We supply lighting panelboards, and our customers want protection against surges built into the panel beside the branch breakers. We need a surge protective device that bolts to the panel's bus. We have sheet-metal, machining, press and board-assembly shops, and regular suppliers of mouldings, castings, extrusions, springs, die-cut parts, plating and electrical components.

1. Supply: 120/208 V three-phase wye, 60 Hz. Protect each phase to neutral, each phase to ground, and neutral to ground.
2. Withstand 80 kA, 8/20 µs, in any one of these modes. The supply can deliver a 200 kA fault.
3. A worn-out protective element must disconnect itself for good.
4. Bus: three bolts, 5/16 or 3/8 inch, 70 mm apart, in a line 125 mm from the centre of the cover opening. The bus face is 23.5 mm above the mounting rails. Bolts are loosened, not removed.
5. At most 230 mm of conductor from bus bolt to protective element, and at least 19 mm of air between phases at the bus.
6. Rails: 252 mm apart, centred on the opening. Each has M6 holes 68 mm towards the bus and 50.5 mm away from it.
7. Inner cover: opening 150 x 205 mm (long side along the bus), back 138 mm above the rails, sheet 1.5 mm. The face must come through it; the door leaves 20 mm in front.
8. Room: 350 mm along the bus, centred; 245 mm from the bolt line away from the bus.
9. Neutral bar up to 1 m away; ground wire 14 to 2 AWG.
10. Show each phase's state. Sound an alarm that can be silenced and tested. Give a 30 V, 1 A contact for a 3-pole plug, 12.2 x 11.1 mm.
11. At most 3 W lost and 3 kg.
12. Plastics that hold live metal: flame class V-0.
13. Exchanged whole, with the panel dead.
14. 3,000 a year.

---

## What the supply can throw at it

There are three separate load cases.

- **Surge.** I size for 100 kA, as a margin on the 80 kA asked. An 8/20 µs pulse carries about I² x 12 µs = (10⁵)² x 12e-6 = 1.2e5 A²s. Copper melts at about 8e4 A²s/mm⁴, so 2.5 mm² sees 1.2e5 / 2.5² = 1.9e4, a quarter of that. Outside the fuses, no surge path may be thinner.
- **Short circuit.** A punctured varistor puts the 200 kA supply across the unit. In this space, only a fuse can clear that.
- **Slow wear.** A leaking varistor heats long before any fuse notices. It needs its own thermal disconnect.

Seven modes mean seven varistors. I choose 150 V continuous types, a quarter above the 120 V supply.

## Three lanes on the bus pitch

The 70 mm bolt pitch sets the plan. Each phase gets a lane with a fuse down the middle and a varistor module standing on either side. Two module cases of 22.1 mm and a 22.2 mm fuse take 66.4 mm. The seventh module, neutral to ground, stands behind the lanes.

| Choice | Taken | Alternative | Why it loses |
|---|---|---|---|
| Bus connection | rigid forked tab | flexible lead | Two 24 mm crimp terminals fill 48 of the 54 mm from the inner screw to the bus bolt, so a lead would have to loop and lengthen the path. |
| Tab end | open fork | closed eye | The bus bolts would have to come out. |
| Fault clearing | one fuse per phase | one per module | Two fuses and two modules need 88.6 mm in a 70 mm lane. |
| Disconnect | sprung blade and insulating shutter | sprung blade alone | About 2 mm of open air would be all that stops the arc. |
| Enclosure | metal box, moulded front | all moulded | The lug and the metal feet would need earth conductors of their own. |

The tab and the fuse's tag are bolted together on a 20 mm post insulator. The fuse's other tag goes to a nut on the power board, at the same height. All phase copper on the board is therefore fused.

From a bus bolt to the fuse's nut is 130 mm. The nut's height, the run to the farther blade and the blade's length up to its solder add 6, 34 and 31 mm, 201 mm in all.

The tab is 28 x 2 mm copper. Its weakest section is the fork, 2 x 9 x 2 = 36 mm², so current does not size it; handling does. A 60 N push at the tip gives 60 x 40.5 / 16 mm³ = 152 MPa where the shank leaves its bushing. Half-hard copper, which yields at about 200 MPa, bears that; soft copper doesn't, so the drawing must still name the temper.

## Letting go of a worn varistor

Each varistor sits behind a partition in a moulded frame. A beryllium copper blade reaches through a window and is soldered to the bare electrode with alloy that melts at 138 °C. The blade is 14 x 0.5 mm, and has 6.8 mm² left beside its peg holes. At 48% of copper's conductivity, 100 kA warms it there by about 1.2e5 / 6.8² x 0.005 / 0.48 = 27 K, so a surge should not open the link.

Two springs press a 1 mm thick shutter against the blade. When the solder melts, the blade lifts and the shutter runs 16.5 mm across the electrode, covering it by 3 mm or more at both ends of the travel direction. Each spring has 0.35 mm wire, 32 coils and a rate of 0.13 N/mm. Compressed by 23 mm, the pair gives 6 N; after the trip, at 6.5 mm, it still gives 1.7 N and holds the shutter there.

The fuse must let a surge pass and still protect what lies behind it. The fuse is specified to clear within 4e5 A²s. The shortest rim on the board is that of a nut's 6.4 mm hole, 20.1 mm round. In a single 3 oz plane that is 20.1 x 0.105 = 2.1 mm², which melts at about 8e4 x 2.1² = 3.5e5 A²s, too early. The board is therefore laid out with each nut joined to its net in two layers, 4.2 mm², which melt at about 8e4 x 4.2² = 1.4e6 A²s. The weakest copper is then the rim of a return leg's slot: 30.8 x 0.105 = 3.2 mm², which melts at about 8e4 x 3.2² = 8e5 A²s.

## Getting the face through the cover

The housing steps in twice. Its top tier, 145.5 x 200.5 mm, passes the 150 x 205 opening. The tier below stops 2.5 mm under the cover. The widest tier stays inside and has room for screw posts outside the line of the opening.

The monitor board hangs from bosses under the face. It carries three phase lamps, an alarm lamp, a horn and a relay. Sense legs watch the six phase modules. Neutral to ground has no voltage to sense, so that module's shutter pushes a flag into a light barrier. A bought rocker switch silences and tests the alarm. The installer's plug enters through a 15 x 12.8 mm window at the rear.

## Earth, neutral and the live bus alongside

The aluminium box is the earth body. A strap joins the board to an M6 stud in the end wall. The stud has its own nut, so the bond stays clamped when the lug comes off. A 14 AWG ground wire has only 2.08 mm² and melts at about 8e4 x 2.08² = 3.5e5 A²s, so a phase-to-ground short could burn it off before the fuse clears, and leave the box live. So a fixed 6 AWG earth lead, a metre long, also runs from the stud, for the installer to join to the panel's ground bar. Its 13.3 mm² melts at about 8e4 x 13.3² = 1.4e7 A²s, 35 times what the fuse lets through. Its ring lies under the stud's own nut and sets the lug's bore 3 mm clear of the lid's skirt, so a wire up to 13 mm thick over its insulation passes straight up. Before release, a 200 kA short to ground must be tried with a 14 AWG wire in the lug. With 80 kA on all three phases at once, the strap's 12 mm² neck sees (2.4e5)² x 12e-6 / 12² = 4,800 A²s/mm⁴, about 24 K.

The neutral lead is 6 AWG too, and each lead is coiled and tied. A polypropylene barrier stands between the box and the bus. A film liner covers the floor under the board.

## Pieces and processes

| Piece | Material | Process | What it asks of the shape |
|---|---|---|---|
| Box, lid | aluminium 5052-H32, 1.5 | turret punch, press brake | one bend radius, relieved corners |
| Feet | galvanised steel DX51D, 1.5 | stamped, bent | same holes in both legs, so one piece serves both ends |
| Phase tabs | copper ETP, 2 | compound die | flat |
| Ground strap | copper ETP, 1.5, tinned | laser, one bend | no die for 3,000 a year |
| Blades | beryllium copper, 0.5, tinned | progressive die | a carrier at the leg's end; 21,000 a year |
| Housing, side cover | PC-ABS V0 | injection moulding | 3 mm wall, 1° draft |
| Bushings, frames, shutters, cases | PBT-GF30 V0 | injection moulding | open along the pull; slides only for the cases' windows |
| Lenses | PC | injection moulding | drafted stem |
| Barrier | PP V0, 0.8 | steel-rule die, folded hot | two folds |
| Liner, overlay | polyester film, 0.25 | steel-rule die | adhesive back |
| Springs | stainless steel 304 | coiled | clear of solid when set |
| Boards | FR4 | etched, assembled | power board in four layers |

The main bought parts are the varistors, surge fuses, post insulators, light barrier, rocker switch, lug, gland, weld studs, nuts, inserts and screws.

## Assembly, with the solder links made late

1. Build the modules and solder their legs to the power board. Only then make each low-melting link and snap on its case.
2. Weld the studs while the box is flat. After bending, fit nuts, liner, insulators and gland, then the board, strap and ground stud, with the earth lead's ring under the stud's nut.
3. Lay in the fuses, push bushings and tabs in from outside, and tighten while a comb gauge holds the forks on pitch.
4. Thread the neutral lead out through the gland and bolt down its ring.
5. Build up the housing and fix the signal harness in the lid. Plug the harness to the monitor board, screw the housing to the lid from below, then plug the other end to the power board and put the lid on.
6. Hang the barrier on the lid, drive the lid's screws, two of which hold it, and add side cover and feet. Then test earth, insulation, lamps and horn.

## Check against the brief

| Need | Verdict |
|---|---|
| 1. Seven modes | met: seven varistors |
| 2. 80 kA a mode; 200 kA fault | to be tested; copper sized at 100 kA, fuse specified to break 200 kA |
| 3. Self-disconnection | to be tested |
| 4. Bus bolts | met: 10 mm slots, 20 deep; tab underside at 23.5 mm |
| 5. Path; air | met: 201 mm; 42 mm between tabs |
| 6. Rails | met: 7 mm holes at the given places |
| 7. Cover and door | met: rim 4.5 mm proud of the cover, rocker under 12 mm |
| 8. Room | met: 138 mm from centre at the gland end, 133 at the other; 221 mm from the bolt line; 37 mm left beyond the gland for the neutral lead to turn |
| 9. Neutral; ground | neutral met: over 1.1 m of lead; ground to be tested: the lug takes 14 to 2 AWG, but 14 AWG is safe only with the fixed earth lead on the ground bar too, and we have yet to ask whether that bar is within the lead's metre |
| 10. Indication and contact | met in layout; function to be tested |
| 11. Loss; mass | estimated 2 W and 2.55 kg, 0.15 kg of it the earth lead, to be measured |
| 12. V-0 | open: our mouldings that hold live metal are of V-0 grades, and the post insulators are ordered to it; the orders for the rocker switch and light barrier, which hold contacts too, must name it as well |
| 13. Exchange | met for plain hex heads: free the wires and the alarm plug, loosen the bus bolts, remove the foot bolts, slide back 13 + 8.25 = 21 mm to clear a 3/8 inch head, of 24 mm free; washers over 22 mm wide would catch, so the buyer must confirm theirs |
| 14. 3,000 a year | met by the processes chosen |

The trade-offs I accept:

- One fuse serves two modes. If it opens, that phase loses both, and 100 kA in both at once would exceed its surge rating.
- A long neutral lead raises the let-through voltage, so the installer should cut it short.
- The tabs are not handles; 60 N at the tip is their limit.
- The lug stands over one of its foot's small holes. That foot is fixed by its 7 mm holes.

design.py (build123d, millimetres) builds the pieces and their assembly, and ends with product, the parts list, where each made piece names the folder of its shop programs. Part 1 of 2:

FILE: design.py
"""Surge protective device that bolts onto the bus of a 120/208 V three-phase panelboard."""

from math import cos, radians, sin, tan

from build123d import *


# Box and lid
SHEET, BEND = 1.5, 1.5  # thickness, inside radius
BOX_W, BOX_L, BOX_H = 178, 230, 79.5
LID_W, LID_L, LID_H = 181.5, 240, 24
LID_TOP = BOX_H + SHEET
CORNER_GAP = 0.3  # the long walls are free, and spring to the lid
LID_SCREW_Y, LID_SCREW_Z = 35, 70.5
SPARE_NUT_X, SPARE_NUT_Z = 76, 40
STUD_X, STUD_Z, STUD_HOLE = -53, 26, 6.4  # ground stud M6
GLAND_X, GLAND_Z, GLAND_HOLE = 22, 33, 16.3  # gland hole M16
RELIEF_AT, RELIEF_HOLE, RELIEF_FLATS = (66, 40), 10, 9  # strain relief of the signal harness
CLEAR_M4, CLEAR_M5 = 4.5, 5.5
LOOSE_M4, LOOSE_M5, LOOSE_M6 = 5, 6, 7  # where bends and welds place the screw
CLINCH_M4, CLINCH_M5 = 5.4, 6.4  # holes for pressed-in nuts

# Feet: both legs have the same holes, so one piece serves both ends
FOOT_L, FOOT_LEG, FOOT_T, FOOT_BEND, FOOT_R = 162, 18, 1.5, 1.5, 3
FOOT_ROW, FOOT_BOLT_D, FOOT_SCREW_D = 11, 7, 4.8
FOOT_BOLT_X, FOOT_SCREW_X = (-68, 50.5), (-55, 63.5)
END_NUTS = [*[(x, FOOT_ROW) for x in FOOT_SCREW_X], (-SPARE_NUT_X, SPARE_NUT_Z), (SPARE_NUT_X, SPARE_NUT_Z)]

# Phase tabs: forks for 5/16 or 3/8 inch bus bolts
BUS_PITCH = 70
PHASE_Y = (-BUS_PITCH, 0, BUS_PITCH)
TAB_W, TAB_T, TAB_TIP_X, FORK_W, FORK_L = 28, 2, -138, 10, 20
SHANK_W, SHANK_R, SHOULDER_R, SHANK_END_X, TAB_SCREW_X = 24, 3, 0.8, -63.5, -71
BUSH_STEPS = ((50, 27, 2.5), (43, 20, 5), (38, 15, 8.5))  # width, height, stand-off from the wall
BUSH_WINDOW, BUSH_SPIGOT, BUSH_WALL = (38, 15), 7, 2
SHOULDER_X = -BOX_W / 2 - BUSH_STEPS[-1][2]

# Barrier
BARRIER_L, BARRIER_T, BARRIER_TOP, BARRIER_LIP = 260, 0.8, 80, 13.5
BARRIER_KNEE, BARRIER_LEAN, KNEE_R, LIP_R = 67, 11, 10, 1
BARRIER_WINDOW, BARRIER_WINDOW_Z, BARRIER_SLOT = (35, 9.5), 22.5, 10
BARRIER_WINDOW_DROP = (BARRIER_KNEE - BARRIER_WINDOW_Z) / cos(radians(BARRIER_LEAN))

# Housing, from its own base
WALL, DRAFT, CORE_DRAFT, CORNER_R, TIER_BLEND = 3, 1, 0.6, 4, 1
TIERS = ((173, 227, 0, 37), (158.5, 213.5, 37, 54.5), (145.5, 200.5, 54.5, 63))  # width, length, from, to
RIM, FACE_Z, FILM = 1.5, 61.5, 0.25
COVER_L, COVER_H, COVER_X, COVER_SCREW_Y, PLAY = 198, 22, -86.3, 85, 0.2
COVER_SINK, COVER_RECESS, COVER_HEAD, COVER_HEAD_RIM = 8.8, 1.2, 8.4, 0.5  # the countersinks lie in recesses, and take ISO 7046 M4 heads
EAR_W, EAR_T, EAR_WEB, EAR_SEAT_X, COVER_STOP_X, COVER_BOSS_D, INSERT_D = 14, 4.5, 1.8, -80.4, -83, 9, 5
POSTS = [(x, y) for x in (-60, 60) for y in (-108, 108)]  # screws from under the lid
POST_D, POST_PILOT = 8.5, 3.5
PHASE_LAMPS, ALARM_LAMP, LAMP_D = [(40, y) for y in (-58, 0, 58)], (-39, -12), 8
LAMPS = [*PHASE_LAMPS, ALARM_LAMP]
LENS_FLANGE_D, LENS_FLANGE_T, LENS_STEM_D, LENS_STEM_L = 10, 1.2, 4.4, 11
HORN_AT, HORN_D = (-42, 16), 3.5
ROCKER_AT, ROCKER_CUT, ROCKER_BEZEL, ROCKER_DEPTH, ROCKER_TILT = (-40, 52), (29.2, 12.4), (36, 16, 2.8), 15, 9
ROCKER_PITCH, ROCKER_PIVOT = 9, 1
OVERLAY_W, OVERLAY_L, OVERLAY_CUT = 141.5, 196.5, (32, 13)

# Boards, liner and ground strap
MONITOR_Z, MONITOR_T, MONITOR_X, MONITOR_L, MONITOR_NOTCH = 39, 1.6, (-56, 75), 140, (-12, 32)
MONITOR_POSTS, MONITOR_HOLE, BOSS_D, BOSS_PILOT = [(62, -60), (62, 60), (-48, -60), (-22, 22)], 3.5, 6.4, 2.5
ALARM_Y, ALARM_Z, ALARM_WINDOW = -38, MONITOR_Z - 0.6, (15, 12.8)  # passes the installer's 3-pole 3.81 plug, 12.2 x 11.1
STANDOFF_D, STANDOFF_H, STANDOFF_TAP = 7.1, 12, 7  # stud-welded, which leaves the floor plain outside
STANDOFFS = [(-44, -88), (-50, -35), (-50, 35), (-44, 88), *[(62, y) for y in PHASE_Y]]
POWER_X, POWER_L, POWER_EAR, POWER_T, POWER_Z = (-58, 82), 212, (-78, 88), 2, SHEET + STANDOFF_H
POWER_TOP = POWER_Z + POWER_T
GROUND_AT, NEUTRAL_AT = (-68, 97), (GLAND_X, 40)
NUT_D, NUT_H, NUT_HOLE = 10, 6, 6.4  # the nuts stand on the board, so that the surge joints clamp metal only
NUT_TOP = POWER_TOP + NUT_H
LINER_W, LINER_L, LINER_R, LINER_HOLE, LINER_SUPPORT_HOLE = 170, 222, 3, 11, 21
STRAP_T, STRAP_W, STRAP_H, STRAP_NECK, STRAP_EYE_W = 1.5, 15, 12, 8, 12
STRAP_WALL, STRAP_EYE = BOX_L / 2 - SHEET - GROUND_AT[1], (STUD_X - GROUND_AT[0], STUD_Z - NUT_TOP)

# Surge fuses: each tab is bolted to its fuse on a post insulator, and the board carries fused copper only
FUSE_D, FUSE_L, FUSE_CAP, FUSE_PITCH, TAG_W, TAG_T, TAG_END = 22.2, 58, 16, 76, 16, 2, 7
SUPPORT_AF, SUPPORT_H, SUPPORT_TAP, SUPPORT_STUD_L = 17, NUT_TOP - SHEET, 7, 6
SUPPORTS, FUSE_NUTS = ([(x, y) for y in PHASE_Y] for x in (TAB_SCREW_X, TAB_SCREW_X + FUSE_PITCH))
POWER_NUTS = [*FUSE_NUTS, NEUTRAL_AT, GROUND_AT]
TAB_Z = NUT_TOP + TAG_T + TAB_T / 2

# Varistor modules, drawn lying: x along the slider's stroke, y up, z from its running face
MODULE_X, MODULE_ROW, NG_MODULE = -16, 22.2, (34, -34, -1)
MODULES = [*[(MODULE_X, y + side * MODULE_ROW, side) for y in PHASE_Y for side in (-1, 1)], NG_MODULE]  # -1: turned round, so that a pair's blades face its fuse
MOV_SIZE, MOV_T, MOV_PAD, PAD_SINK, PAD_WINDOW = 36, 9, (12, 8), 0.3, (16, 11)  # the pad lies below the running face
FRAME_RIM, FRAME_ROOM, FRAME_BASE, PARTITION, FRAME_FRONT, FRAME_BACK = 1.5, 37, 8, 1.2, 5.2, -10.5
FRAME_W, FRAME_H = FRAME_ROOM + 2 * FRAME_RIM, FRAME_BASE + FRAME_ROOM + FRAME_RIM
ROOM_Y = FRAME_BASE + FRAME_ROOM / 2
LEG_T, LEG_L, LEG_SLOT, LEG_LEAD = 0.5, 3.5, 0.9, 1
MOV_LEGS = ((9, -6, 14), (-6, -3, 1.2))  # x, z and width of the return leg, well aside of the blade, and of the sense leg
BLADE_X, BLADE_W, BLADE_ROOT, BLADE_KNEE, BLADE_TIP, BLADE_ANGLE, BLADE_R = -9, 14, 17, 15, 37, 20, 1
BLADE_EDGE = [(BLADE_W / 2 - LEG_LEAD, -LEG_L), (BLADE_W / 2, LEG_LEAD - LEG_L), (BLADE_W / 2, 0),
              (BLADE_ROOT / 2, 0), (BLADE_ROOT / 2, FRAME_BASE), (BLADE_W / 2, FRAME_BASE)]  # the wide root makes up for the peg holes
BLADE_FREE = 8  # degrees that the knee opens when the solder lets go; the heel then clears the slider by 0.8
BLADE_HEEL = BLADE_KNEE + (FRAME_FRONT + PAD_SINK) / tan(radians(BLADE_ANGLE))
MODULE_LEGS = [(BLADE_X, FRAME_FRONT + LEG_T / 2, BLADE_W), *MOV_LEGS]
PAD_Y = BLADE_TIP - MOV_PAD[1] / 2 + 0.5
PEGS, PEG_D, PEG_HOLE, PEG_HEAD_D, PEG_HEAD_H = [(BLADE_X + x, FRAME_BASE / 2) for x in (-6, 6)], 1.5, 1.7, 2.6, 0.7
SLIDER_X, SLIDER_L, SLIDER_T, SLIDER_H, SLIDER_FLOAT = BLADE_X + BLADE_W / 2, 18.5, 1, 4.8, 0.1
SLIDER_LEAD, STROKE = 1.2, SLIDER_X + FRAME_ROOM / 2
FLAG_L, FLAG_W, FLAG_Y, FLAG_NOTCH = 10, 4, FRAME_BASE + 2.3, 5.6
SPRING_D, SPRING_WIRE, SPRING_COILS, SPRING_FREE, SPRING_Z, POCKET_W = 3.5, 0.35, 32, 42, 1.95, 4
SPRING_X, SPRING_Y = SLIDER_X + 1.5, (ROOM_Y - 15.2, ROOM_Y + 15.2)
SPRING_L = FRAME_ROOM / 2 - SPRING_X
CASE_WALL, CASE_FRONT, BARB_Y, BARB_W, BARB_H, BARB_ROOM = 1.2, 8, 3, 5, 1.2, 0.3
CASE_RIBS = ((BLADE_X, 0.35), (0, 0.05), (12, 0.05))  # x, and gap over the frame
CASE_W, CASE_D, CASE_MIDDLE = FRAME_W + 1.2, CASE_FRONT - FRAME_BACK + 1.2, -(CASE_FRONT + FRAME_BACK) / 2
CASE_WINDOW, CASE_SLIT, CASE_SLIT_PITCH = (6, 11), (1.5, 14), 11.5
# Neutral to ground has no voltage to sense, so a light barrier watches that module's flag
SENSOR_AT, SENSOR_SIZE, SENSOR_SLOT = (NG_MODULE[0] + 26, NG_MODULE[1] + SLIDER_FLOAT + SLIDER_T / 2), (6.4, 13, 12.8), (5, 7.5)

# Neutral lead, 6 AWG: three turns, tied twice
COIL_AT, COIL_TILT, COIL_R, COIL_LAY, COIL_SWEEP, COIL_TIES = (-37, 192, 62), (55, -22), 65, 3.9, 1020, (320, 464)
LEAD_D, TERMINAL_T, TERMINAL_L, BARREL_D = 6.4, 2, 24, 7.5

# Earth lead, 6 AWG, coiled likewise: it carries the short that would burn off a 14 AWG ground wire
EARTH_AT, EARTH_TILT, EARTH_R, EARTH_RISE = (-18, 162, 99.5), 60, 55, 20  # the ring's barrel rises past the gland

WASHER_M4, WASHER_M5, TOOTHED_M6, THIN_NUT_M6, LUG_TANG = 0.9, 1.2, 0.7, 3, 3
UP, DOWN = (Align.CENTER, Align.CENTER, Align.MIN), (Align.CENTER, Align.CENTER, Align.MAX)


def channel(plane, width, height, length):
    """A floor with two walls, bent from sheet."""
    with BuildPart() as part:
        with BuildSketch(plane) as section:
            Rectangle(width, height, align=(Align.CENTER, Align.MIN))
            fillet(section.vertices().group_by(Axis.Y)[0], BEND + SHEET)
            with Locations((0, SHEET)):
                RectangleRounded(width - 2 * SHEET, 2 * height, BEND, align=(Align.CENTER, Align.MIN), mode=Mode.SUBTRACT)
        extrude(amount=length / 2, both=True)
    return part.part


def tray(width, length, side_h, end_h):
    """Four walls with relieved corners; the long walls lap the ends."""
    r = BEND + SHEET
    with BuildPart() as part:
        add(channel(Plane.XZ, width, side_h, length - 2 * r))
        add(channel(Plane.YZ, length, end_h, width - 2 * r))
        with Locations((0, 0, r)):
            with GridLocations(width - SHEET, 0, 2, 1):
                Box(SHEET, length, side_h - r, align=UP)
            with GridLocations(0, length - SHEET, 1, 2):
                Box(width - 2 * (SHEET + CORNER_GAP), SHEET, end_h - r, align=UP)
    return part.part


def make_box():
    with BuildPart() as box:
        add(tray(BOX_W, BOX_L, BOX_H - BEND, BOX_H))
        with BuildSketch(Plane.YZ):
            with Locations((-LID_SCREW_Y, LID_SCREW_Z), (LID_SCREW_Y, LID_SCREW_Z)):
                Circle(CLINCH_M5 / 2)
        extrude(amount=BOX_W, both=True, mode=Mode.SUBTRACT)
        with BuildSketch(Plane.YZ):
            with Locations([(y, TAB_Z) for y in PHASE_Y]):
                Rectangle(*BUSH_WINDOW)
        extrude(amount=-BOX_W, mode=Mode.SUBTRACT)
        with BuildSketch(Plane.XZ):
            with Locations(END_NUTS):
                Circle(CLINCH_M4 / 2)
        extrude(amount=BOX_L, both=True, mode=Mode.SUBTRACT)
        with BuildSketch(Plane.XZ):
            with Locations((STUD_X, STUD_Z)):
                Circle(STUD_HOLE / 2)
            with Locations((GLAND_X, GLAND_Z)):
                Circle(GLAND_HOLE / 2)
        extrude(amount=-BOX_L, mode=Mode.SUBTRACT)
    return box.part


def make_lid():
    """Drawn with its flanges up, as it is bent; it is turned over about x."""
    with BuildPart() as lid:
        add(tray(LID_W, LID_L, LID_H, LID_H))
        with BuildSketch(Plane.YZ):
            with Locations([(y, LID_TOP - LID_SCREW_Z) for y in (-LID_SCREW_Y, LID_SCREW_Y)]):
                Circle(LOOSE_M5 / 2)
        extrude(amount=LID_W, both=True, mode=Mode.SUBTRACT)
        with Locations(POSTS):
            Hole(CLEAR_M4 / 2)
        with BuildSketch(Pos(RELIEF_AT[0], -RELIEF_AT[1])):
            Circle(RELIEF_HOLE / 2)
            Rectangle(2 * RELIEF_HOLE, RELIEF_FLATS, mode=Mode.INTERSECT)
        extrude(amount=SHEET, mode=Mode.SUBTRACT)
    return lid.part


def make_foot():
    with BuildPart() as foot:
        with BuildSketch(Plane.YZ) as section:
            Rectangle(FOOT_LEG, FOOT_LEG, align=Align.MIN)
            fillet(section.vertices().sort_by_distance((0, 0))[0], FOOT_BEND + FOOT_T)
            with Locations((FOOT_T, FOOT_T)):
                RectangleRounded(2 * FOOT_LEG, 2 * FOOT_LEG, FOOT_BEND, align=Align.MIN, mode=Mode.SUBTRACT)
        extrude(amount=FOOT_L / 2, both=True)
        fillet(foot.edges().filter_by(Axis.Z).group_by(Axis.Y)[-1] + foot.edges().filter_by(Axis.Y).group_by(Axis.Z)[-1], FOOT_R)
        with BuildSketch(Plane.XY, Plane.XZ):
            with Locations([(x, FOOT_ROW) for x in FOOT_BOLT_X]):
                Circle(FOOT_BOLT_D / 2)
            with Locations([(x, FOOT_ROW) for x in FOOT_SCREW_X]):
                Circle(FOOT_SCREW_D / 2)
        extrude(amount=FOOT_T, both=True, mode=Mode.SUBTRACT)
    return foot.part


def make_phase_tab():
    """Its shoulders hold the bushing against the wall."""
    prong = (TAB_W - FORK_W) / 2
    with BuildPart() as tab:
        with BuildSketch() as outline:
            with Locations((SHOULDER_X, 0)):
                Rectangle(SHOULDER_X - TAB_TIP_X - prong / 2, TAB_W, align=(Align.MAX, Align.CENTER))
                Rectangle(SHANK_END_X - SHOULDER_X, SHANK_W, align=(Align.MIN, Align.CENTER))
            fillet(outline.vertices().group_by(Axis.X)[-1], SHANK_R)
            fillet(outline.vertices().group_by(Axis.X)[1], SHOULDER_R)
            with Locations((TAB_TIP_X, 0)):
                SlotOverall(2 * FORK_L, FORK_W, mode=Mode.SUBTRACT)
            with Locations([(TAB_TIP_X + prong / 2, side * (TAB_W - prong) / 2) for side in (-1, 1)]):
                Circle(prong / 2)
            with Locations((TAB_SCREW_X, 0)):
                Circle(CLEAR_M5 / 2, mode=Mode.SUBTRACT)
        extrude(amount=TAB_T)
    return tab.part


def make_bushing():
    spigot = [size - 2 * PLAY for size in BUSH_WINDOW]
    with BuildPart() as bushing:
        for width, height, proud in BUSH_STEPS:
            with BuildSketch():
                RectangleRounded(width, height, 2)
            extrude(amount=proud, taper=DRAFT)
        with BuildSketch():
            RectangleRounded(*spigot, 1.5)
        extrude(amount=-BUSH_SPIGOT, taper=DRAFT)
        with BuildSketch(Plane.XY.offset(-BUSH_SPIGOT)):
            RectangleRounded(spigot[0] - 2 * BUSH_WALL, spigot[1] - 2 * BUSH_WALL, 1)
        extrude(amount=BUSH_SPIGOT + proud - BUSH_WALL, taper=DRAFT, mode=Mode.SUBTRACT)
        with Locations((0, 0, proud)):  # the slot guides the tab's shank, and its mouth clears the shoulders' radii
            Box(SHANK_W + 2 * PLAY, TAB_T + 2 * PLAY, proud, align=DOWN, mode=Mode.SUBTRACT)
            Box(SHANK_W + 2 * SHOULDER_R, TAB_T + 2 * PLAY, SHOULDER_R, align=DOWN, mode=Mode.SUBTRACT)
    return bushing.part


def make_barrier():
    """The face that lies on the lid is x = 0."""
    toe = -BARRIER_KNEE * tan(radians(BARRIER_LEAN))
    with BuildPart() as barrier:
        with BuildSketch(Plane.XZ):
            with BuildLine() as back:
                Polyline((0, BARRIER_TOP), (0, BARRIER_KNEE), (toe, 0), (toe - BARRIER_LIP, 0))
                fillet(back.vertices().sort_by_distance((0, BARRIER_KNEE))[0], KNEE_R + BARRIER_T)
                fillet(back.vertices().sort_by_distance((toe, 0))[0], LIP_R + BARRIER_T)
                offset(amount=BARRIER_T, side=Side.RIGHT)
            make_face()
        extrude(amount=BARRIER_L / 2, both=True)
        with BuildSketch(Plane.YZ):
            with Locations([(y, LID_SCREW_Z - BARRIER_SLOT / 2) for y in (-LID_SCREW_Y, LID_SCREW_Y)]):
                SlotCenterToCenter(BARRIER_SLOT, CLEAR_M5, rotation=90)
        extrude(amount=-BARRIER_LIP, mode=Mode.SUBTRACT)
        slope = Plane((0, 0, BARRIER_KNEE), x_dir=(0, 1, 0), z_dir=(cos(radians(BARRIER_LEAN)), 0, -sin(radians(BARRIER_LEAN))))
        with BuildSketch(slope):
            with Locations([(y, -BARRIER_WINDOW_DROP) for y in PHASE_Y]):
                Rectangle(*BARRIER_WINDOW)
        extrude(amount=-BARRIER_T, mode=Mode.SUBTRACT)
    return barrier.part


def make_housing():
    ledge, ceiling = TIERS[0][3] - WALL, FACE_Z - WALL
    with BuildPart() as housing:
        for width, length, low, high in TIERS:
            with BuildSketch(Plane.XY.offset(low)):
                RectangleRounded(width, length, CORNER_R)
            extrude(amount=high - low, taper=DRAFT)
        fillet([edge for step in housing.faces().filter_by(Plane.XY) for root in step.inner_wires() for edge in root.edges()], TIER_BLEND)
        with BuildSketch(Plane.XY.offset(high)):  # the rim guards the overlay
            RectangleRounded(width - 2 * RIM, length - 2 * RIM, CORNER_R - RIM)
        extrude(amount=FACE_Z - high, mode=Mode.SUBTRACT)
        for width, length, low, high in TIERS:
            floor = max(low - WALL, 0)
            with BuildSketch(Plane.XY.offset(floor)):
                RectangleRounded(width - 2 * WALL, length - 2 * WALL, CORNER_R / 2)
            extrude(amount=min(high - WALL, ceiling) - floor, taper=DRAFT, mode=Mode.SUBTRACT)
        with BuildSketch(Plane.XY.offset(ledge)):  # posts for the lid's screws
            with Locations(POSTS):
                RectangleRounded(POST_D, POST_D, 2)
        extrude(amount=-ledge, taper=CORE_DRAFT)
        with BuildSketch(Plane.XY.offset(ledge)):  # ears, webbed to the wall: two take the side cover's screws, one backs it
            with Locations([(WALL - TIERS[1][0] / 2, y) for y in (-COVER_SCREW_Y, 0, COVER_SCREW_Y)]):
                Rectangle(EAR_T + WALL + 1, EAR_W, align=(Align.MAX, Align.CENTER))
                with Locations((-EAR_T, 0)):
                    Rectangle(2 * WALL, EAR_W - 2 * EAR_WEB, align=(Align.MAX, Align.CENTER), mode=Mode.SUBTRACT)
        extrude(amount=COVER_H / 2 - EAR_W / 2 - ledge, taper=CORE_DRAFT)
        with BuildSketch(Plane.XY.offset(ceiling)):
            with Locations(MONITOR_POSTS):
                Circle(BOSS_D / 2)
        extrude(amount=MONITOR_Z - ceiling, taper=CORE_DRAFT)
        for places, pilot, mouth, floor in ((POSTS, POST_PILOT, 0, ledge), (MONITOR_POSTS, BOSS_PILOT, MONITOR_Z, ceiling)):
            with BuildSketch(Plane.XY.offset(mouth)):
                with Locations(places):
                    Circle(pilot / 2)
            extrude(amount=floor - mouth, taper=CORE_DRAFT, mode=Mode.SUBTRACT)
        with Locations((COVER_STOP_X, 0, 0)):  # opening for the side cover
            Box(2 * WALL, COVER_L, COVER_H, align=(Align.MAX, Align.CENTER, Align.MIN), mode=Mode.SUBTRACT)
        with Locations([Location((EAR_SEAT_X, y, COVER_H / 2), (0, 90, 0)) for y in (-COVER_SCREW_Y, COVER_SCREW_Y)]):
            Cylinder(COVER_BOSS_D / 2 + PLAY, WALL, align=DOWN, mode=Mode.SUBTRACT)
            Cylinder(INSERT_D / 2, EAR_T, align=UP, mode=Mode.SUBTRACT)
        with Locations((TIERS[1][0] / 2, ALARM_Y, ALARM_Z)):
            Box(3 * WALL, *ALARM_WINDOW, align=UP, mode=Mode.SUBTRACT)
        with BuildSketch(Plane.XY.offset(FACE_Z)):
            with Locations(LAMPS):
                Circle(LENS_STEM_D / 2 + PLAY)
            with Locations(HORN_AT):
                Circle(HORN_D / 2)
            with Locations(ROCKER_AT):
                Rectangle(*ROCKER_CUT)
        extrude(amount=-WALL, mode=Mode.SUBTRACT)
        with Locations([(x, y, FACE_Z) for x, y in LAMPS]):
            Cylinder(LENS_FLANGE_D / 2 + PLAY, LENS_FLANGE_T, align=DOWN, mode=Mode.SUBTRACT)
    return housing.part


def make_side_cover():
    with BuildPart() as cover:
        with BuildSketch():
            Rectangle(COVER_L - 2 * PLAY, COVER_H - 2 * PLAY)
        extrude(amount=WALL, taper=DRAFT)
        with BuildSketch():
            with GridLocations(2 * COVER_SCREW_Y, 0, 2, 1):
                Circle(COVER_BOSS_D / 2)
        extrude(amount=COVER_X + WALL - EAR_SEAT_X, taper=DRAFT)
        with Locations([(x, 0, WALL - COVER_RECESS) for x in (-COVER_SCREW_Y, COVER_SCREW_Y)]):
            CounterSinkHole(CLEAR_M4 / 2, COVER_SINK / 2, counter_sink_angle=90)
    return cover.part


def make_overlay():
    with BuildPart() as overlay:
        with BuildSketch():
            RectangleRounded(OVERLAY_W, OVERLAY_L, CORNER_R - RIM)
            with Locations(LAMPS):
                Circle(LAMP_D / 2 + PLAY, mode=Mode.SUBTRACT)
            with Locations(HORN_AT):
                Circle(HORN_D / 2, mode=Mode.SUBTRACT)
            with Locations(ROCKER_AT):
                Rectangle(*OVERLAY_CUT, mode=Mode.SUBTRACT)
        extrude(amount=FILM)
    return overlay.part


def make_lens():
    with BuildPart() as lens:
        Cylinder(LAMP_D / 2, FILM, align=UP)
        Cylinder(LENS_FLANGE_D / 2, LENS_FLANGE_T, align=DOWN)
        with BuildSketch():
            Circle(LENS_STEM_D / 2)
        extrude(amount=-LENS_STEM_L, taper=DRAFT)
    return lens.part


def make_liner():
    with BuildPart() as liner:
        with BuildSketch():
            RectangleRounded(LINER_W, LINER_L, LINER_R)
            with Locations(STANDOFFS):
                Circle(LINER_HOLE / 2, mode=Mode.SUBTRACT)
            with Locations(SUPPORTS):
                Circle(LINER_SUPPORT_HOLE / 2, mode=Mode.SUBTRACT)
        extrude(amount=FILM)
    return liner.part


def make_ground_strap():
    """Its foot lies on z = 0, round the board's screw; its upright lies on the end wall."""
    with BuildPart() as strap:
        with BuildSketch(Plane.YZ) as section:
            with Locations((STRAP_WALL, 0)):
                Rectangle(STRAP_WALL + STRAP_W / 2, STRAP_H, align=(Align.MAX, Align.MIN))
            fillet(section.vertices().sort_by_distance((STRAP_WALL, 0))[0], 2 * STRAP_T)
            with Locations((STRAP_WALL - STRAP_T, STRAP_T)):
                RectangleRounded(4 * STRAP_WALL, 4 * STRAP_H, STRAP_T, align=(Align.MAX, Align.MIN), mode=Mode.SUBTRACT)
        extrude(amount=STRAP_W / 2, both=True)
        with BuildSketch(Plane.XZ.offset(-STRAP_WALL)):
            with Locations((0, STRAP_H)):
                Rectangle(STRAP_EYE[0], STRAP_NECK, align=(Align.MIN, Align.MAX))
            with Locations((STRAP_EYE[0], STRAP_H)):
                Rectangle(STRAP_EYE_W, STRAP_W, align=(Align.CENTER, Align.MAX))
            with Locations(STRAP_EYE):
                Circle(LOOSE_M6 / 2, mode=Mode.SUBTRACT)
        extrude(amount=STRAP_T)
        Hole(LOOSE_M5 / 2)
    return strap.part


def make_power_board():
    """Each nut joins its net in two 3 oz layers; one would melt before the fuse has cleared a short."""
    with BuildPart() as board:
        with BuildSketch() as outline:
            with Locations((POWER_X[0], 0)):
                Rectangle(POWER_X[1] - POWER_X[0], POWER_L, align=(Align.MIN, Align.CENTER))
            with Locations(POWER_EAR):  # for the ground strap
                Rectangle(POWER_X[0] - POWER_EAR[0], POWER_L / 2 - POWER_EAR[1], align=Align.MIN)
            fillet(outline.vertices(), 2)
            with Locations(STANDOFFS):
                Circle(LOOSE_M4 / 2, mode=Mode.SUBTRACT)
            with Locations(POWER_NUTS):
                Circle(NUT_HOLE / 2, mode=Mode.SUBTRACT)
            for x, z, width in MODULE_LEGS:
                with Locations([(mx + side * x, my - side * z) for mx, my, side in MODULES]):
                    SlotOverall(width + LEG_SLOT, LEG_SLOT, mode=Mode.SUBTRACT)
        extrude(amount=POWER_T)
    return board.part


def make_monitor_board():
    with BuildPart() as board:
        with BuildSketch() as outline:
            with Locations((MONITOR_X[0], 0)):
                Rectangle(MONITOR_X[1] - MONITOR_X[0], MONITOR_L, align=(Align.MIN, Align.CENTER))
            with Locations(MONITOR_NOTCH):  # room for the rocker
                Rectangle(MONITOR_L, MONITOR_L, align=(Align.MAX, Align.MIN), mode=Mode.SUBTRACT)
            fillet(outline.vertices(), 2)
            with Locations(MONITOR_POSTS):
                Circle(MONITOR_HOLE / 2, mode=Mode.SUBTRACT)
        extrude(amount=MONITOR_T)
    return board.part


def make_frame(staked=True):
    """A partition with the varistor behind it and the slider before it. Two pegs are staked over the blade."""
    nest_l = FRAME_ROOM / 2 - SLIDER_X - SLIDER_L - PLAY
    with BuildPart() as frame:
        for depth in (FRAME_FRONT, FRAME_BACK):
            with BuildSketch():
                RectangleRounded(FRAME_W, FRAME_H, 1, align=(Align.CENTER, Align.MIN))
            extrude(amount=depth, taper=CORE_DRAFT)
        with BuildSketch(Plane.XY.offset(FRAME_FRONT)):
            with Locations((0, ROOM_Y)):
                Rectangle(FRAME_ROOM, FRAME_ROOM)
            with Locations([(FRAME_ROOM / 2, y) for y in SPRING_Y]):  # nests for the springs
                Rectangle(2 * nest_l, POCKET_W + 3, mode=Mode.SUBTRACT)
                Rectangle(nest_l, POCKET_W, align=(Align.MAX, Align.CENTER))
            with Locations((-FRAME_ROOM / 2, FRAME_BASE)):  # passes the slider's flag, even with the slider cocked in its track
                Rectangle(4 * FRAME_RIM, FLAG_NOTCH, align=(Align.CENTER, Align.MIN))
        extrude(amount=-FRAME_FRONT, taper=CORE_DRAFT, mode=Mode.SUBTRACT)
        with BuildSketch(Plane.XY.offset(FRAME_BACK)):
            with Locations((0, ROOM_Y)):
                RectangleRounded(FRAME_ROOM, FRAME_ROOM, 1)
        extrude(amount=-FRAME_BACK - PARTITION, taper=CORE_DRAFT, mode=Mode.SUBTRACT)
        with BuildSketch(Plane.XY.offset(FRAME_BACK)):
            with Locations((0, FRAME_BASE / 2)):
                RectangleRounded(FRAME_ROOM, FRAME_BASE - 2 * FRAME_RIM, 1)
        extrude(amount=FRAME_FRONT - FRAME_BACK - FRAME_RIM, taper=CORE_DRAFT, mode=Mode.SUBTRACT)
        for x, z, width in MOV_LEGS:
            with BuildSketch(Plane.XY.offset(FRAME_BACK)):
                with Locations((x, 0)):
                    Rectangle(width + 0.8, 2 * FRAME_BASE + 2)
            extrude(amount=z + LEG_T - FRAME_BACK, taper=CORE_DRAFT, mode=Mode.SUBTRACT)
        with Locations((BLADE_X, PAD_Y)):
            Box(*PAD_WINDOW, PARTITION, align=DOWN, mode=Mode.SUBTRACT)
        with BuildSketch():  # barbs for the case
            root = FRAME_W / 2 - 0.5
            Polygon((root, BARB_Y), (FRAME_W / 2 + BARB_H, BARB_Y), (FRAME_W / 2 + BARB_H, BARB_Y + 0.5), (root, BARB_Y + 4), align=None)
            mirror(about=Plane.YZ)
        extrude(amount=BARB_W / 2, both=True)
        with Locations([(x, y, FRAME_FRONT) for x, y in PEGS]):
            Cylinder(PEG_D / 2, LEG_T + (0 if staked else PEG_HEAD_H * (PEG_HEAD_D / PEG_D) ** 2), align=UP)
            if staked:
                with Locations((0, 0, LEG_T)):
                    Cylinder(PEG_HEAD_D / 2, PEG_HEAD_H, align=UP)
    return frame.part


def make_slider():
    """An insulating shutter with a pocket for a spring along each edge, and a flag that stands out of the case once it has tripped."""
    with BuildPart() as slider:
        with BuildSketch(Plane.XY.offset(SLIDER_FLOAT)):
            with Locations((SLIDER_X, ROOM_Y)):
                Rectangle(SLIDER_L, SPRING_Y[1] - SPRING_Y[0], align=(Align.MIN, Align.CENTER))
        extrude(amount=SLIDER_T)
        chamfer(slider.edges().filter_by(Axis.Y).group_by(Axis.X)[0].sort_by(Axis.Z)[-1], SLIDER_T / 2)  # cuts the molten solder
        with BuildSketch(Plane.XY.offset(SLIDER_FLOAT)):
            with Locations([(SLIDER_X, y) for y in SPRING_Y]):
                Rectangle(SLIDER_L, POCKET_W + 2 * SLIDER_T, align=(Align.MIN, Align.CENTER))
        extrude(amount=SLIDER_H, taper=CORE_DRAFT)
        chamfer(slider.edges().group_by(Axis.Z)[-1].group_by(Axis.X)[0], SLIDER_LEAD)  # ducks under the blade
        with BuildSketch(Plane.XY.offset(SLIDER_FLOAT)):
            with Locations((SLIDER_X - FLAG_L, FLAG_Y)):
                Rectangle(FLAG_L + SLIDER_T, FLAG_W, align=(Align.MIN, Align.CENTER))
        extrude(amount=SLIDER_T, taper=CORE_DRAFT)
        with BuildSketch(Plane.XY.offset(SLIDER_FLOAT)):
            with Locations([(SPRING_X, y) for y in SPRING_Y]):
                Rectangle(SLIDER_L, POCKET_W, align=(Align.MIN, Align.CENTER))
        extrude(amount=SLIDER_H - SLIDER_T, taper=CORE_DRAFT, mode=Mode.SUBTRACT)
    return slider.part


def make_blade():
    """A leaf that is sprung down on the varistor's pad, and held there by solder that melts at 138 C.
    Its 7 mm2 of C17510 strip (48% IACS) warm by 25 K in a 100 kA surge, and by 80 K before the fuse has cleared a short."""
    with BuildPart() as blade:
        with BuildSketch(Plane.YZ.offset(BLADE_X)):
            with BuildLine() as under:
                Polyline((-LEG_L, FRAME_FRONT), (BLADE_KNEE, FRAME_FRONT), (BLADE_HEEL, -PAD_SINK), (BLADE_TIP, -PAD_SINK))
                fillet(under.vertices().sort_by_distance((BLADE_KNEE, FRAME_FRONT))[0], BLADE_R)
                fillet(under.vertices().sort_by_distance((BLADE_HEEL, -PAD_SINK))[0], BLADE_R + LEG_T)
                offset(amount=LEG_T, side=Side.LEFT)
            make_face()
        extrude(amount=BLADE_ROOT / 2, both=True)
        with BuildSketch(Pos(BLADE_X, 0, FRAME_FRONT)):
            edge = [*BLADE_EDGE, (BLADE_W / 2, BLADE_TIP)]
            Polygon(*edge, *[(-x, y) for x, y in reversed(edge)], align=None)
        extrude(amount=2 * FRAME_FRONT, both=True, mode=Mode.INTERSECT)
        with Locations(PEGS):
            Hole(PEG_HOLE / 2)
    return blade.part


def make_spring():
    """The coil's room when set; a pair gives 6 N set and 1.7 N tripped."""
    with BuildPart() as spring:
        Cylinder(SPRING_D / 2, SPRING_L, align=UP)
        Hole(SPRING_D / 2 - SPRING_WIRE)
    return spring.part


def make_case():
    """Drawn upright, mouth down. Three ribs keep the slider on the partition; the first also backs the blade against a surge's throw."""
    with BuildPart() as case:
        with BuildSketch():
            with Locations((0, CASE_MIDDLE)):
                RectangleRounded(CASE_W + 2 * CASE_WALL, CASE_D + 2 * CASE_WALL, 1 + CASE_WALL)
        extrude(amount=FRAME_H + CASE_WALL, taper=CORE_DRAFT)
        with BuildSketch():
            with Locations((0, CASE_MIDDLE)):
                RectangleRounded(CASE_W, CASE_D, 1)
        extrude(amount=FRAME_H, taper=CORE_DRAFT, mode=Mode.SUBTRACT)
        with BuildSketch(Plane.XY.offset(FRAME_H)):
            with Locations([(x, -FRAME_FRONT - gap) for x, gap in CASE_RIBS]):
                Rectangle(2, CASE_FRONT - FRAME_FRONT + CASE_WALL, align=(Align.CENTER, Align.MAX))
        extrude(amount=FRAME_BASE + 0.5 - FRAME_H, taper=0.5)
        with Locations((0, 0, BARB_Y - BARB_ROOM)):  # windows for the barbs and the flag
            Box(2 * CASE_W, *CASE_WINDOW, align=UP, mode=Mode.SUBTRACT)
        with BuildSketch(Plane.YZ):  # slits free a tongue round each window
            with GridLocations(CASE_SLIT_PITCH, 0, 2, 1):
                Trapezoid(*CASE_SLIT, 90 - DRAFT, align=(Align.CENTER, Align.MIN))
        extrude(amount=CASE_W, both=True, mode=Mode.SUBTRACT)
    return case.part


# Bought parts
def make_varistor():
    with BuildPart() as mov:
        with BuildSketch(Plane.XY.offset(-PARTITION)):
            with Locations((0, ROOM_Y)):
                RectangleRounded(MOV_SIZE, MOV_SIZE, 2)
        extrude(amount=-MOV_T)
        fillet(mov.edges().filter_by(Plane.XY), 1)
        with Locations((BLADE_X, PAD_Y, -PAD_SINK)):
            Box(*MOV_PAD, PARTITION - PAD_SINK, align=DOWN)
        for x, z, width in MOV_LEGS:
            with Locations((x, -LEG_L, z)):
                Box(width, ROOM_Y, LEG_T, align=(Align.CENTER, Align.MIN, Align.CENTER))
    return mov.part


def make_surge_fuse():
    """Fuse 22 x 58, sand-filled; its tags lie on z = 0. It melts above the 1.2e5 A2s of a 100 kA surge, and clears within 4e5."""
    with BuildPart() as fuse:
        with Locations(Location((0, 0, FUSE_D / 2 + TAG_T / 4), (0, 90, 0))):
            Cylinder(FUSE_D / 2 - 0.5, FUSE_L)
            with Locations([(0, 0, side * (FUSE_L - FUSE_CAP) / 2) for side in (-1, 1)]):
                Cylinder(FUSE_D / 2, FUSE_CAP)
        with BuildSketch():
            RectangleRounded(FUSE_PITCH + 2 * TAG_END, TAG_W, 2)
            Rectangle(FUSE_L - FUSE_CAP, TAG_W, mode=Mode.SUBTRACT)
            with GridLocations(FUSE_PITCH, 0, 2, 1):
                Circle(LOOSE_M5 / 2, mode=Mode.SUBTRACT)
        extrude(amount=TAG_T)
    return fuse.part


def make_tab_support():
    with BuildPart() as support:
        add(hexagon(SUPPORT_AF, 0, SUPPORT_H))
        with Locations((0, 0, SUPPORT_H)):
            Hole(2.5, SUPPORT_TAP)
        with Locations(Rot(180, 0, 0)):  # clears the weld stud's flange
            CounterBoreHole(2.5, 3.5, 1, SUPPORT_TAP)
    return support.part


def make_support_stud():
    with BuildPart() as stud:
        Cylinder(2.5, SUPPORT_STUD_L, align=UP)
        Cylinder(3.25, 0.8, align=UP)
    return stud.part


def make_trip_sensor():
    """Its beam crosses the slot at the flag's height."""
    with BuildPart() as sensor:
        Box(*SENSOR_SIZE, align=UP)
        with Locations((0, 0, SENSOR_SIZE[2])):
            Box(SENSOR_SIZE[0], *SENSOR_SLOT, align=DOWN, mode=Mode.SUBTRACT)
    return sensor.part


def make_strain_relief():
    """The size for thin sheet, whose barb sits right behind the lid."""
    with BuildPart() as relief:
        Cylinder(RELIEF_HOLE / 2 - 0.1, SHEET + 0.1, align=DOWN)
        with Locations((0, 0, -SHEET - 0.1)):
            Cone(RELIEF_HOLE / 2 - 0.9, RELIEF_HOLE / 2 + 0.5, 6.8, align=DOWN)
        Box(2 * RELIEF_HOLE, RELIEF_FLATS - 0.2, 30, mode=Mode.INTERSECT)
        Cylinder(6.5, 5.6, align=UP)
        Hole(2.5)
    return relief.part


def make_switch_body():
    length, width = (size - 2 * PLAY for size in ROCKER_CUT)
    with BuildPart() as body:
        Box(*ROCKER_BEZEL, align=UP)
        fillet(body.edges().filter_by(Axis.Z), 1)
        Box(length, width, ROCKER_DEPTH, align=DOWN)
        with BuildSketch(Plane.XZ):  # snap wings
            Polygon((length / 2, -WALL - FILM), (length / 2, -10), (length / 2 + 0.8, -WALL - FILM), align=None)
            mirror(about=Plane.YZ)
        extrude(amount=3, both=True)
        Box(length - 2, width - 2, 10, mode=Mode.SUBTRACT)
        with Locations(Location((0, 0, ROCKER_PIVOT), (90, 0, 0))):
            Cylinder(0.85, width - 0.6, mode=Mode.SUBTRACT)
        with Locations([(k * ROCKER_PITCH, 0, -ROCKER_DEPTH) for k in (-1, 0, 1)]):
            Box(0.8, 4.8, 7, align=DOWN)
    return body.part


def make_rocker():
    with BuildPart() as rocker:
        with BuildSketch(Plane.XZ) as side:
            Circle(13)
            with Locations((0, -2.2)):
                Rectangle(26, 8, align=(Align.CENTER, Align.MIN), mode=Mode.INTERSECT)
            with Locations((0, 64.6)):  # hollow for the finger
                Circle(60, mode=Mode.SUBTRACT)
            fillet(side.vertices().group_by(Axis.Y)[-1], 1)
        extrude(amount=4.8, both=True)
        Cylinder(0.8, 11.2, rotation=(90, 0, 0))
    return rocker.part


def hexagon(flats, low, high):
    with BuildPart() as part:
        with BuildSketch(Plane.XY.offset(low)):
            RegularPolygon(flats / 2, 6, major_radius=False)
        extrude(amount=high - low)
    return part.part


def sleeve(bore, *steps):
    """Round steps (diameter, from, to) on one bore."""
    with BuildPart() as part:
        for d, low, high in steps:
            with Locations((0, 0, low)):
                Cylinder(d / 2, high - low, align=UP)
        Hole(bore / 2)
    return part.part


def cross_recess(d, top):
    with BuildPart() as part:
        with BuildSketch(Plane.XZ, Plane.YZ):
            Polygon((-0.55 * d, top), (-0.15 * d, top - 0.5 * d), (0.15 * d, top - 0.5 * d), (0.55 * d, top), align=None)
        extrude(amount=0.11 * d, both=True)
    return part.part


def make_pan_screw(d, length, head_d, head_h):
    with BuildPart() as screw:
        Cylinder(head_d / 2, head_h, align=UP)
        fillet(screw.edges().sort_by(Axis.Z)[-1], 0.6 * head_h)
        Cylinder(d / 2, length, align=DOWN)
        add(cross_recess(d, head_h), mode=Mode.SUBTRACT)
    return screw.part


def make_cover_screw():
    with BuildPart() as screw:
        Cylinder(COVER_HEAD / 2, COVER_HEAD_RIM, align=DOWN)
        with Locations((0, 0, -COVER_HEAD_RIM)):
            Cone(2, COVER_HEAD / 2, COVER_HEAD / 2 - 2, align=DOWN)
        Cylinder(2, 10, align=DOWN)
        add(cross_recess(4, 0), mode=Mode.SUBTRACT)
    return screw.part


def make_spring_washer(bore, outside, thickness):
    with BuildPart() as washer:
        add(sleeve(bore, (outside, 0, thickness)))
        Box(outside, 0.3, thickness, align=Align.MIN, mode=Mode.SUBTRACT)
    return washer.part


def make_toothed_washer():
    with BuildPart() as washer:
        add(sleeve(6.4, (11, 0, TOOTHED_M6)))
        with PolarLocations(5.5, 12):
            Box(2, 0.6, 3, mode=Mode.SUBTRACT)
    return washer.part


def make_stud_nut():
    with BuildPart() as nut:
        add(hexagon(10, 0, THIN_NUT_M6))
        Hole(3)
    return nut.part


def make_standoff():
    with BuildPart() as standoff:
        Cylinder(STANDOFF_D / 2, STANDOFF_H, align=UP)
        Cylinder(4.5, 0.8, align=UP)
        with Locations((0, 0, STANDOFF_H)):
            Hole(2, STANDOFF_TAP + 2)
    return standoff.part


def make_ground_stud():
    with BuildPart() as bolt:
        add(hexagon(10, 0, 4))
        Cylinder(3, 25, align=DOWN)
    return bolt.part


def make_ground_nut():
    with BuildPart() as nut:
        add(hexagon(10, 0, 6))
        Cylinder(7.1, 1.1, align=UP)
        with PolarLocations(7.1, 12):
            Box(2, 1.2, 3, mode=Mode.SUBTRACT)
        Hole(3)
    return nut.part


def make_ground_lug():
    """Lug M6, hole 6.4; the wire comes down along y. Its screw is run down until a wire is fitted."""
    with BuildPart() as lug:
        with Locations((0, -6.5)):
            Box(12.7, 14, LUG_TANG, align=(Align.CENTER, Align.MIN, Align.MIN))
        with Locations((0, 13)):
            Box(12.7, 11, 14, align=UP)
        Hole(STUD_HOLE / 2)
        with Locations((0, 13, 6)):
            Cylinder(3.7, 11, rotation=(90, 0, 0), mode=Mode.SUBTRACT)
        with Locations((0, 13, LUG_TANG)):
            Cylinder(4, 14, align=UP, mode=Mode.SUBTRACT)
    return lug.part


def make_lug_screw():
    with BuildPart() as screw:
        Cylinder(4, 13, align=DOWN)
        Box(1.2, 8, 2, align=DOWN, mode=Mode.SUBTRACT)
    return screw.part


def make_gland():
    with BuildPart() as gland:
        Cylinder(9.2, 23, align=UP)
        fillet(gland.edges().sort_by(Axis.Z)[-1], 3.5)
        add([hexagon(19, 0, 5.5), hexagon(19, 6.5, 17)])
        Cylinder(8, 8, align=DOWN)
        Hole(LEAD_D / 2 + 0.05)
        Cylinder(5.4, 16, mode=Mode.SUBTRACT)
    return gland.part


def make_gland_nut():
    with BuildPart() as nut:
        add(hexagon(22, 0, 5))
        Hole(8)
    return nut.part


def make_ring_terminal(hole):
    with BuildPart() as terminal:
        Cylinder(6, TERMINAL_T, align=UP)
        Box(10, 13, TERMINAL_T, align=(Align.CENTER, Align.MIN, Align.MIN))
        with Locations(Location((0, TERMINAL_L, BARREL_D / 2), (90, 0, 0))):
            Cylinder(BARREL_D / 2, 13, align=UP)
        Hole(hole / 2)
    return terminal.part


def make_cable_tie():
    bundle = 2 * COIL_LAY + LEAD_D + 0.2
    with BuildPart() as tie:
        add(sleeve(bundle, (bundle + 2, -1.25, 1.25)))
        with Locations((bundle / 2 + 2.3, 0)):
            Box(3.6, 5, 4.7)
    return tie.part


if __name__ == "__main__":
    # Turns that point a piece's z the named way
    TO_XN, TO_XP, TO_YN, TO_YP, TO_ZN = Rot(90, -90, 0), Rot(90, 90, 0), Rot(90, 0, 0), Rot(-90, 0, 0), Rot(180, 0, 0)
    half_w, half_l, face = BOX_W / 2, BOX_L / 2, LID_TOP + FACE_Z
    lid_ys, cover_ys = (-LID_SCREW_Y, LID_SCREW_Y), (-COVER_SCREW_Y, COVER_SCREW_Y)
    module_seats = [Pos(x, y, POWER_TOP) * Rot(0, 0, 0 if side > 0 else 180) for x, y, side in MODULES]
    modules = [seat * TO_YN for seat in module_seats]
    foot_seats = [Pos(x, side * (half_l + FOOT_T), FOOT_ROW) * turn for side, turn in ((-1, TO_YN), (1, TO_YP)) for x in FOOT_SCREW_X]
    board_seats = [Pos(x, y, POWER_TOP) for x, y in STANDOFFS]
    grips = ((SUPPORTS, TAG_T + TAB_T), (FUSE_NUTS, TAG_T), ([NEUTRAL_AT], TERMINAL_T), ([GROUND_AT], STRAP_T))
    terminal_seats = [Pos(x, y, NUT_TOP + grip) for places, grip in grips for x, y in places]
    lid_seats = ((-LID_W / 2 - BARRIER_T, TO_XN), (LID_W / 2 + WASHER_M5, TO_XP))  # the rear pair bonds the lid to earth
    stud_inside, stud_outside = Pos(STUD_X, half_l - SHEET - STRAP_T, STUD_Z) * TO_YN, Pos(STUD_X, half_l, STUD_Z) * Rot(90, 180, 0)
    earth_seat = stud_outside * Pos(0, 0, TOOTHED_M6) * Rot(0, 0, 90 - EARTH_RISE)
    lug_seat = stud_outside * Pos(0, 0, TOOTHED_M6 + TERMINAL_T + THIN_NUT_M6)  # the stud's own nut keeps the bond and the earth lead, and sets the lug's bore clear of the lid
    cover_screw_x = COVER_X + COVER_RECESS + (COVER_SINK - COVER_HEAD) / 2 - COVER_HEAD_RIM
    switch_seat = Pos(*ROCKER_AT, face + FILM)
    coil = Pos(COIL_AT) * Rot(0, COIL_TILT[1], 0) * Rot(COIL_TILT[0], 0, 0)
    earth_coil = (Pos(EARTH_AT) * Rot(EARTH_TILT, 0, 0), EARTH_R)

    def on_coil(angle, at=coil, r=COIL_R):
        return at * Rot(0, 0, angle) * Pos(r, 0, 0) * TO_YP

    foot, tab, bushing, lens = make_foot(), make_phase_tab(), make_bushing(), make_lens()
    frame, varistor, slider, spring, blade, case = make_frame(), make_varistor(), make_slider(), make_spring(), make_blade(), make_case()
    fuse, support, support_stud = make_surge_fuse(), make_tab_support(), make_support_stud()
    screw_m4 = make_pan_screw(4, 8, 8, 3.1)
    lid_screw, terminal_screw = (make_pan_screw(5, length, 9.5, 3.7) for length in (8, 10))
    housing_screw, monitor_screw, cover_screw = make_pan_screw(4.2, 13, 8, 3.5), make_pan_screw(2.9, 9.5, 5.5, 2.4), make_cover_screw()
    solder_nut = sleeve(5, (NUT_HOLE - 0.1, -POWER_T, 0), (NUT_D, 0, NUT_H))
    washer_m4, washer_m5 = make_spring_washer(4.1, 7.6, WASHER_M4), make_spring_washer(5.1, 9.2, WASHER_M5)
    nut_m4, nut_m5 = sleeve(4, (CLINCH_M4, -0.9, 0), (7.9, 0, 2)), sleeve(5, (CLINCH_M5, -0.9, 0), (8.7, 0, 2))
    standoff, insert, tie = make_standoff(), sleeve(4, (INSERT_D, -4, 0)), make_cable_tie()
    conical_washer, toothed_washer = sleeve(5.3, (11, 0, WASHER_M5)), make_toothed_washer()  # both as pressed flat

    assembly = Compound(children=[
        Pos(0, 0, 0) * make_box(),  # Box-1
        Pos(0, 0, LID_TOP) * TO_ZN * make_lid(),  # Lid-1
        Pos(0, -half_l, 0) * TO_YN * foot,  # Foot-1
        Pos(0, half_l, 0) * foot,  # Foot-2
        Pos(-LID_W / 2, 0, 0) * make_barrier(),  # Barrier-1
        *[Pos(0, y, NUT_TOP + TAG_T) * tab for y in PHASE_Y],  # Phase tab
        *[Pos(x + FUSE_PITCH / 2, y, NUT_TOP) * fuse for x, y in SUPPORTS],  # Surge fuse
        *[Pos(x, y, SHEET) * support for x, y in SUPPORTS],  # Tab support
        *[Pos(x, y, SHEET) * support_stud for x, y in SUPPORTS],  # Support stud
        *[Pos(-half_w, y, TAB_Z) * TO_XN * bushing for y in PHASE_Y],  # Bushing
        Pos(0, 0, LID_TOP) * make_housing(),  # Housing-1
        Pos(COVER_X + WALL, 0, LID_TOP + COVER_H / 2) * TO_XN * make_side_cover(),  # Side cover-1
        Pos(0, 0, face) * make_overlay(),  # Overlay-1
        *[Pos(x, y, face) * lens for x, y in LAMPS],  # Lens
        Pos(0, 0, SHEET) * make_liner(),  # Liner-1
        Pos(*GROUND_AT, NUT_TOP) * make_ground_strap(),  # Ground strap-1
        Pos(0, 0, POWER_Z) * make_power_board(),  # Power board-1
        Pos(0, 0, LID_TOP + MONITOR_Z - MONITOR_T) * make_monitor_board(),  # Monitor board-1
        *[place * frame for place in modules],  # Frame
        *[place * varistor for place in modules],  # Varistor
        *[place * slider for place in modules],  # Slider
        *[place * Pos(SPRING_X, y, SPRING_Z) * Rot(0, 90, 0) * spring for place in modules for y in SPRING_Y],  # Spring
        *[place * blade for place in modules],  # Blade
        *[seat * case for seat in module_seats],  # Case
        Pos(*SENSOR_AT, POWER_TOP) * make_trip_sensor(),  # Trip sensor-1
        switch_seat * make_switch_body(),  # Switch body-1
        switch_seat * Pos(0, 0, ROCKER_PIVOT) * make_rocker(),  # Rocker-1
        stud_inside * Pos(0, 0, TOOTHED_M6) * make_ground_stud(),  # Ground stud-1
        *[seat * toothed_washer for seat in (stud_inside, stud_outside)],  # Stud washer
        earth_seat * make_ring_terminal(STUD_HOLE),  # Earth terminal-1
        stud_outside * Pos(0, 0, TOOTHED_M6 + TERMINAL_T) * make_stud_nut(),  # Stud nut-1
        lug_seat * make_ground_lug(),  # Ground lug-1
        lug_seat * Pos(0, 13, 16) * make_lug_screw(),  # Lug screw-1
        lug_seat * Pos(0, 0, LUG_TANG) * make_ground_nut(),  # Ground nut-1
        Pos(GLAND_X, half_l, GLAND_Z) * TO_YP * make_gland(),  # Gland-1
        Pos(GLAND_X, half_l - SHEET, GLAND_Z) * TO_YN * make_gland_nut(),  # Gland nut-1
        Pos(*NEUTRAL_AT, NUT_TOP) * make_ring_terminal(CLEAR_M5),  # Neutral terminal-1
        *[on_coil(angle, *where) * tie for where in ((), earth_coil) for angle in COIL_TIES],  # Cable tie
        Pos(*RELIEF_AT, LID_TOP) * make_strain_relief(),  # Strain relief-1
        *[Pos(x, side * (half_l - SHEET), z) * turn * nut_m4 for side, turn in ((-1, TO_YP), (1, TO_YN)) for x, z in END_NUTS],  # End nut
        *[Pos(side * (half_w - SHEET), y, LID_SCREW_Z) * turn * nut_m5 for side, turn in ((-1, TO_XP), (1, TO_XN)) for y in lid_ys],  # Side nut
        *[Pos(x, y, POWER_TOP) * solder_nut for x, y in POWER_NUTS],  # Board nut
        *[Pos(x, y, SHEET) * standoff for x, y in STANDOFFS],  # Standoff
        *[Pos(EAR_SEAT_X, y, LID_TOP + COVER_H / 2) * TO_XN * insert for y in cover_ys],  # Insert
        *[seat * washer_m4 for seat in foot_seats],  # Foot washer
        *[seat * Pos(0, 0, WASHER_M4) * screw_m4 for seat in foot_seats],  # Foot screw
        *[seat * washer_m4 for seat in board_seats],  # Board washer
        *[seat * Pos(0, 0, WASHER_M4) * screw_m4 for seat in board_seats],  # Board screw
        *[seat * conical_washer for seat in terminal_seats],  # Terminal washer
        *[seat * Pos(0, 0, WASHER_M5) * terminal_screw for seat in terminal_seats],  # Terminal screw
        *[Pos(LID_W / 2, y, LID_SCREW_Z) * TO_XP * washer_m5 for y in lid_ys],  # Lid washer
        *[Pos(x, y, LID_SCREW_Z) * turn * lid_screw for x, turn in lid_seats for y in lid_ys],  # Lid screw
        *[Pos(cover_screw_x, y, LID_TOP + COVER_H / 2) * TO_XN * cover_screw for y in cover_ys],  # Cover screw
        *[Pos(x, y, BOX_H) * TO_ZN * housing_screw for x, y in POSTS],  # Housing screw
        *[Pos(x, y, LID_TOP + MONITOR_Z - MONITOR_T) * TO_ZN * monitor_screw for x, y in MONITOR_POSTS],  # Monitor screw
    ])

    def copies(name, count):
        return [f"{name}-{k + 1}" for k in range(count)]

    def made(folder, material, finish, **more):
        return {"folder": folder, "material": material, "finish": finish, **more}

    def bought(name, material, finish, grams, **more):
        return {"bought": name, "material": material, "finish": finish, "grams": grams, **more}

    def thread(male, d, pitch, start, end):
        return [{"male": male, "d": d, "pitch": pitch, "from": start, "to": end}]

    def put(names, way, travel=20):
        return {"put": [names] if isinstance(names, str) else names, "from": way, "travel": travel}

    def spot(place, *point):
        return list((place * Pos(*point)).position)

    def lead(angle, *where):
        """A point of a coiled lead; its turns lie a third of a twist apart."""
        return spot(on_coil(angle, *where) * Rot(0, 0, (angle - COIL_TIES[0]) / 3), COIL_LAY, 0, 0)

    XN, XP, YN, YP, ZN, ZP = [-1, 0, 0], [1, 0, 0], [0, -1, 0], [0, 1, 0], [0, 0, -1], [0, 0, 1]
    SWITCH = "rocker switch 36 x 16, on-off-(on), 1-pole, 3 A, tabs 4.8"
    LUG = "set-screw lug, 14 to 2 AWG, hole 6.4"
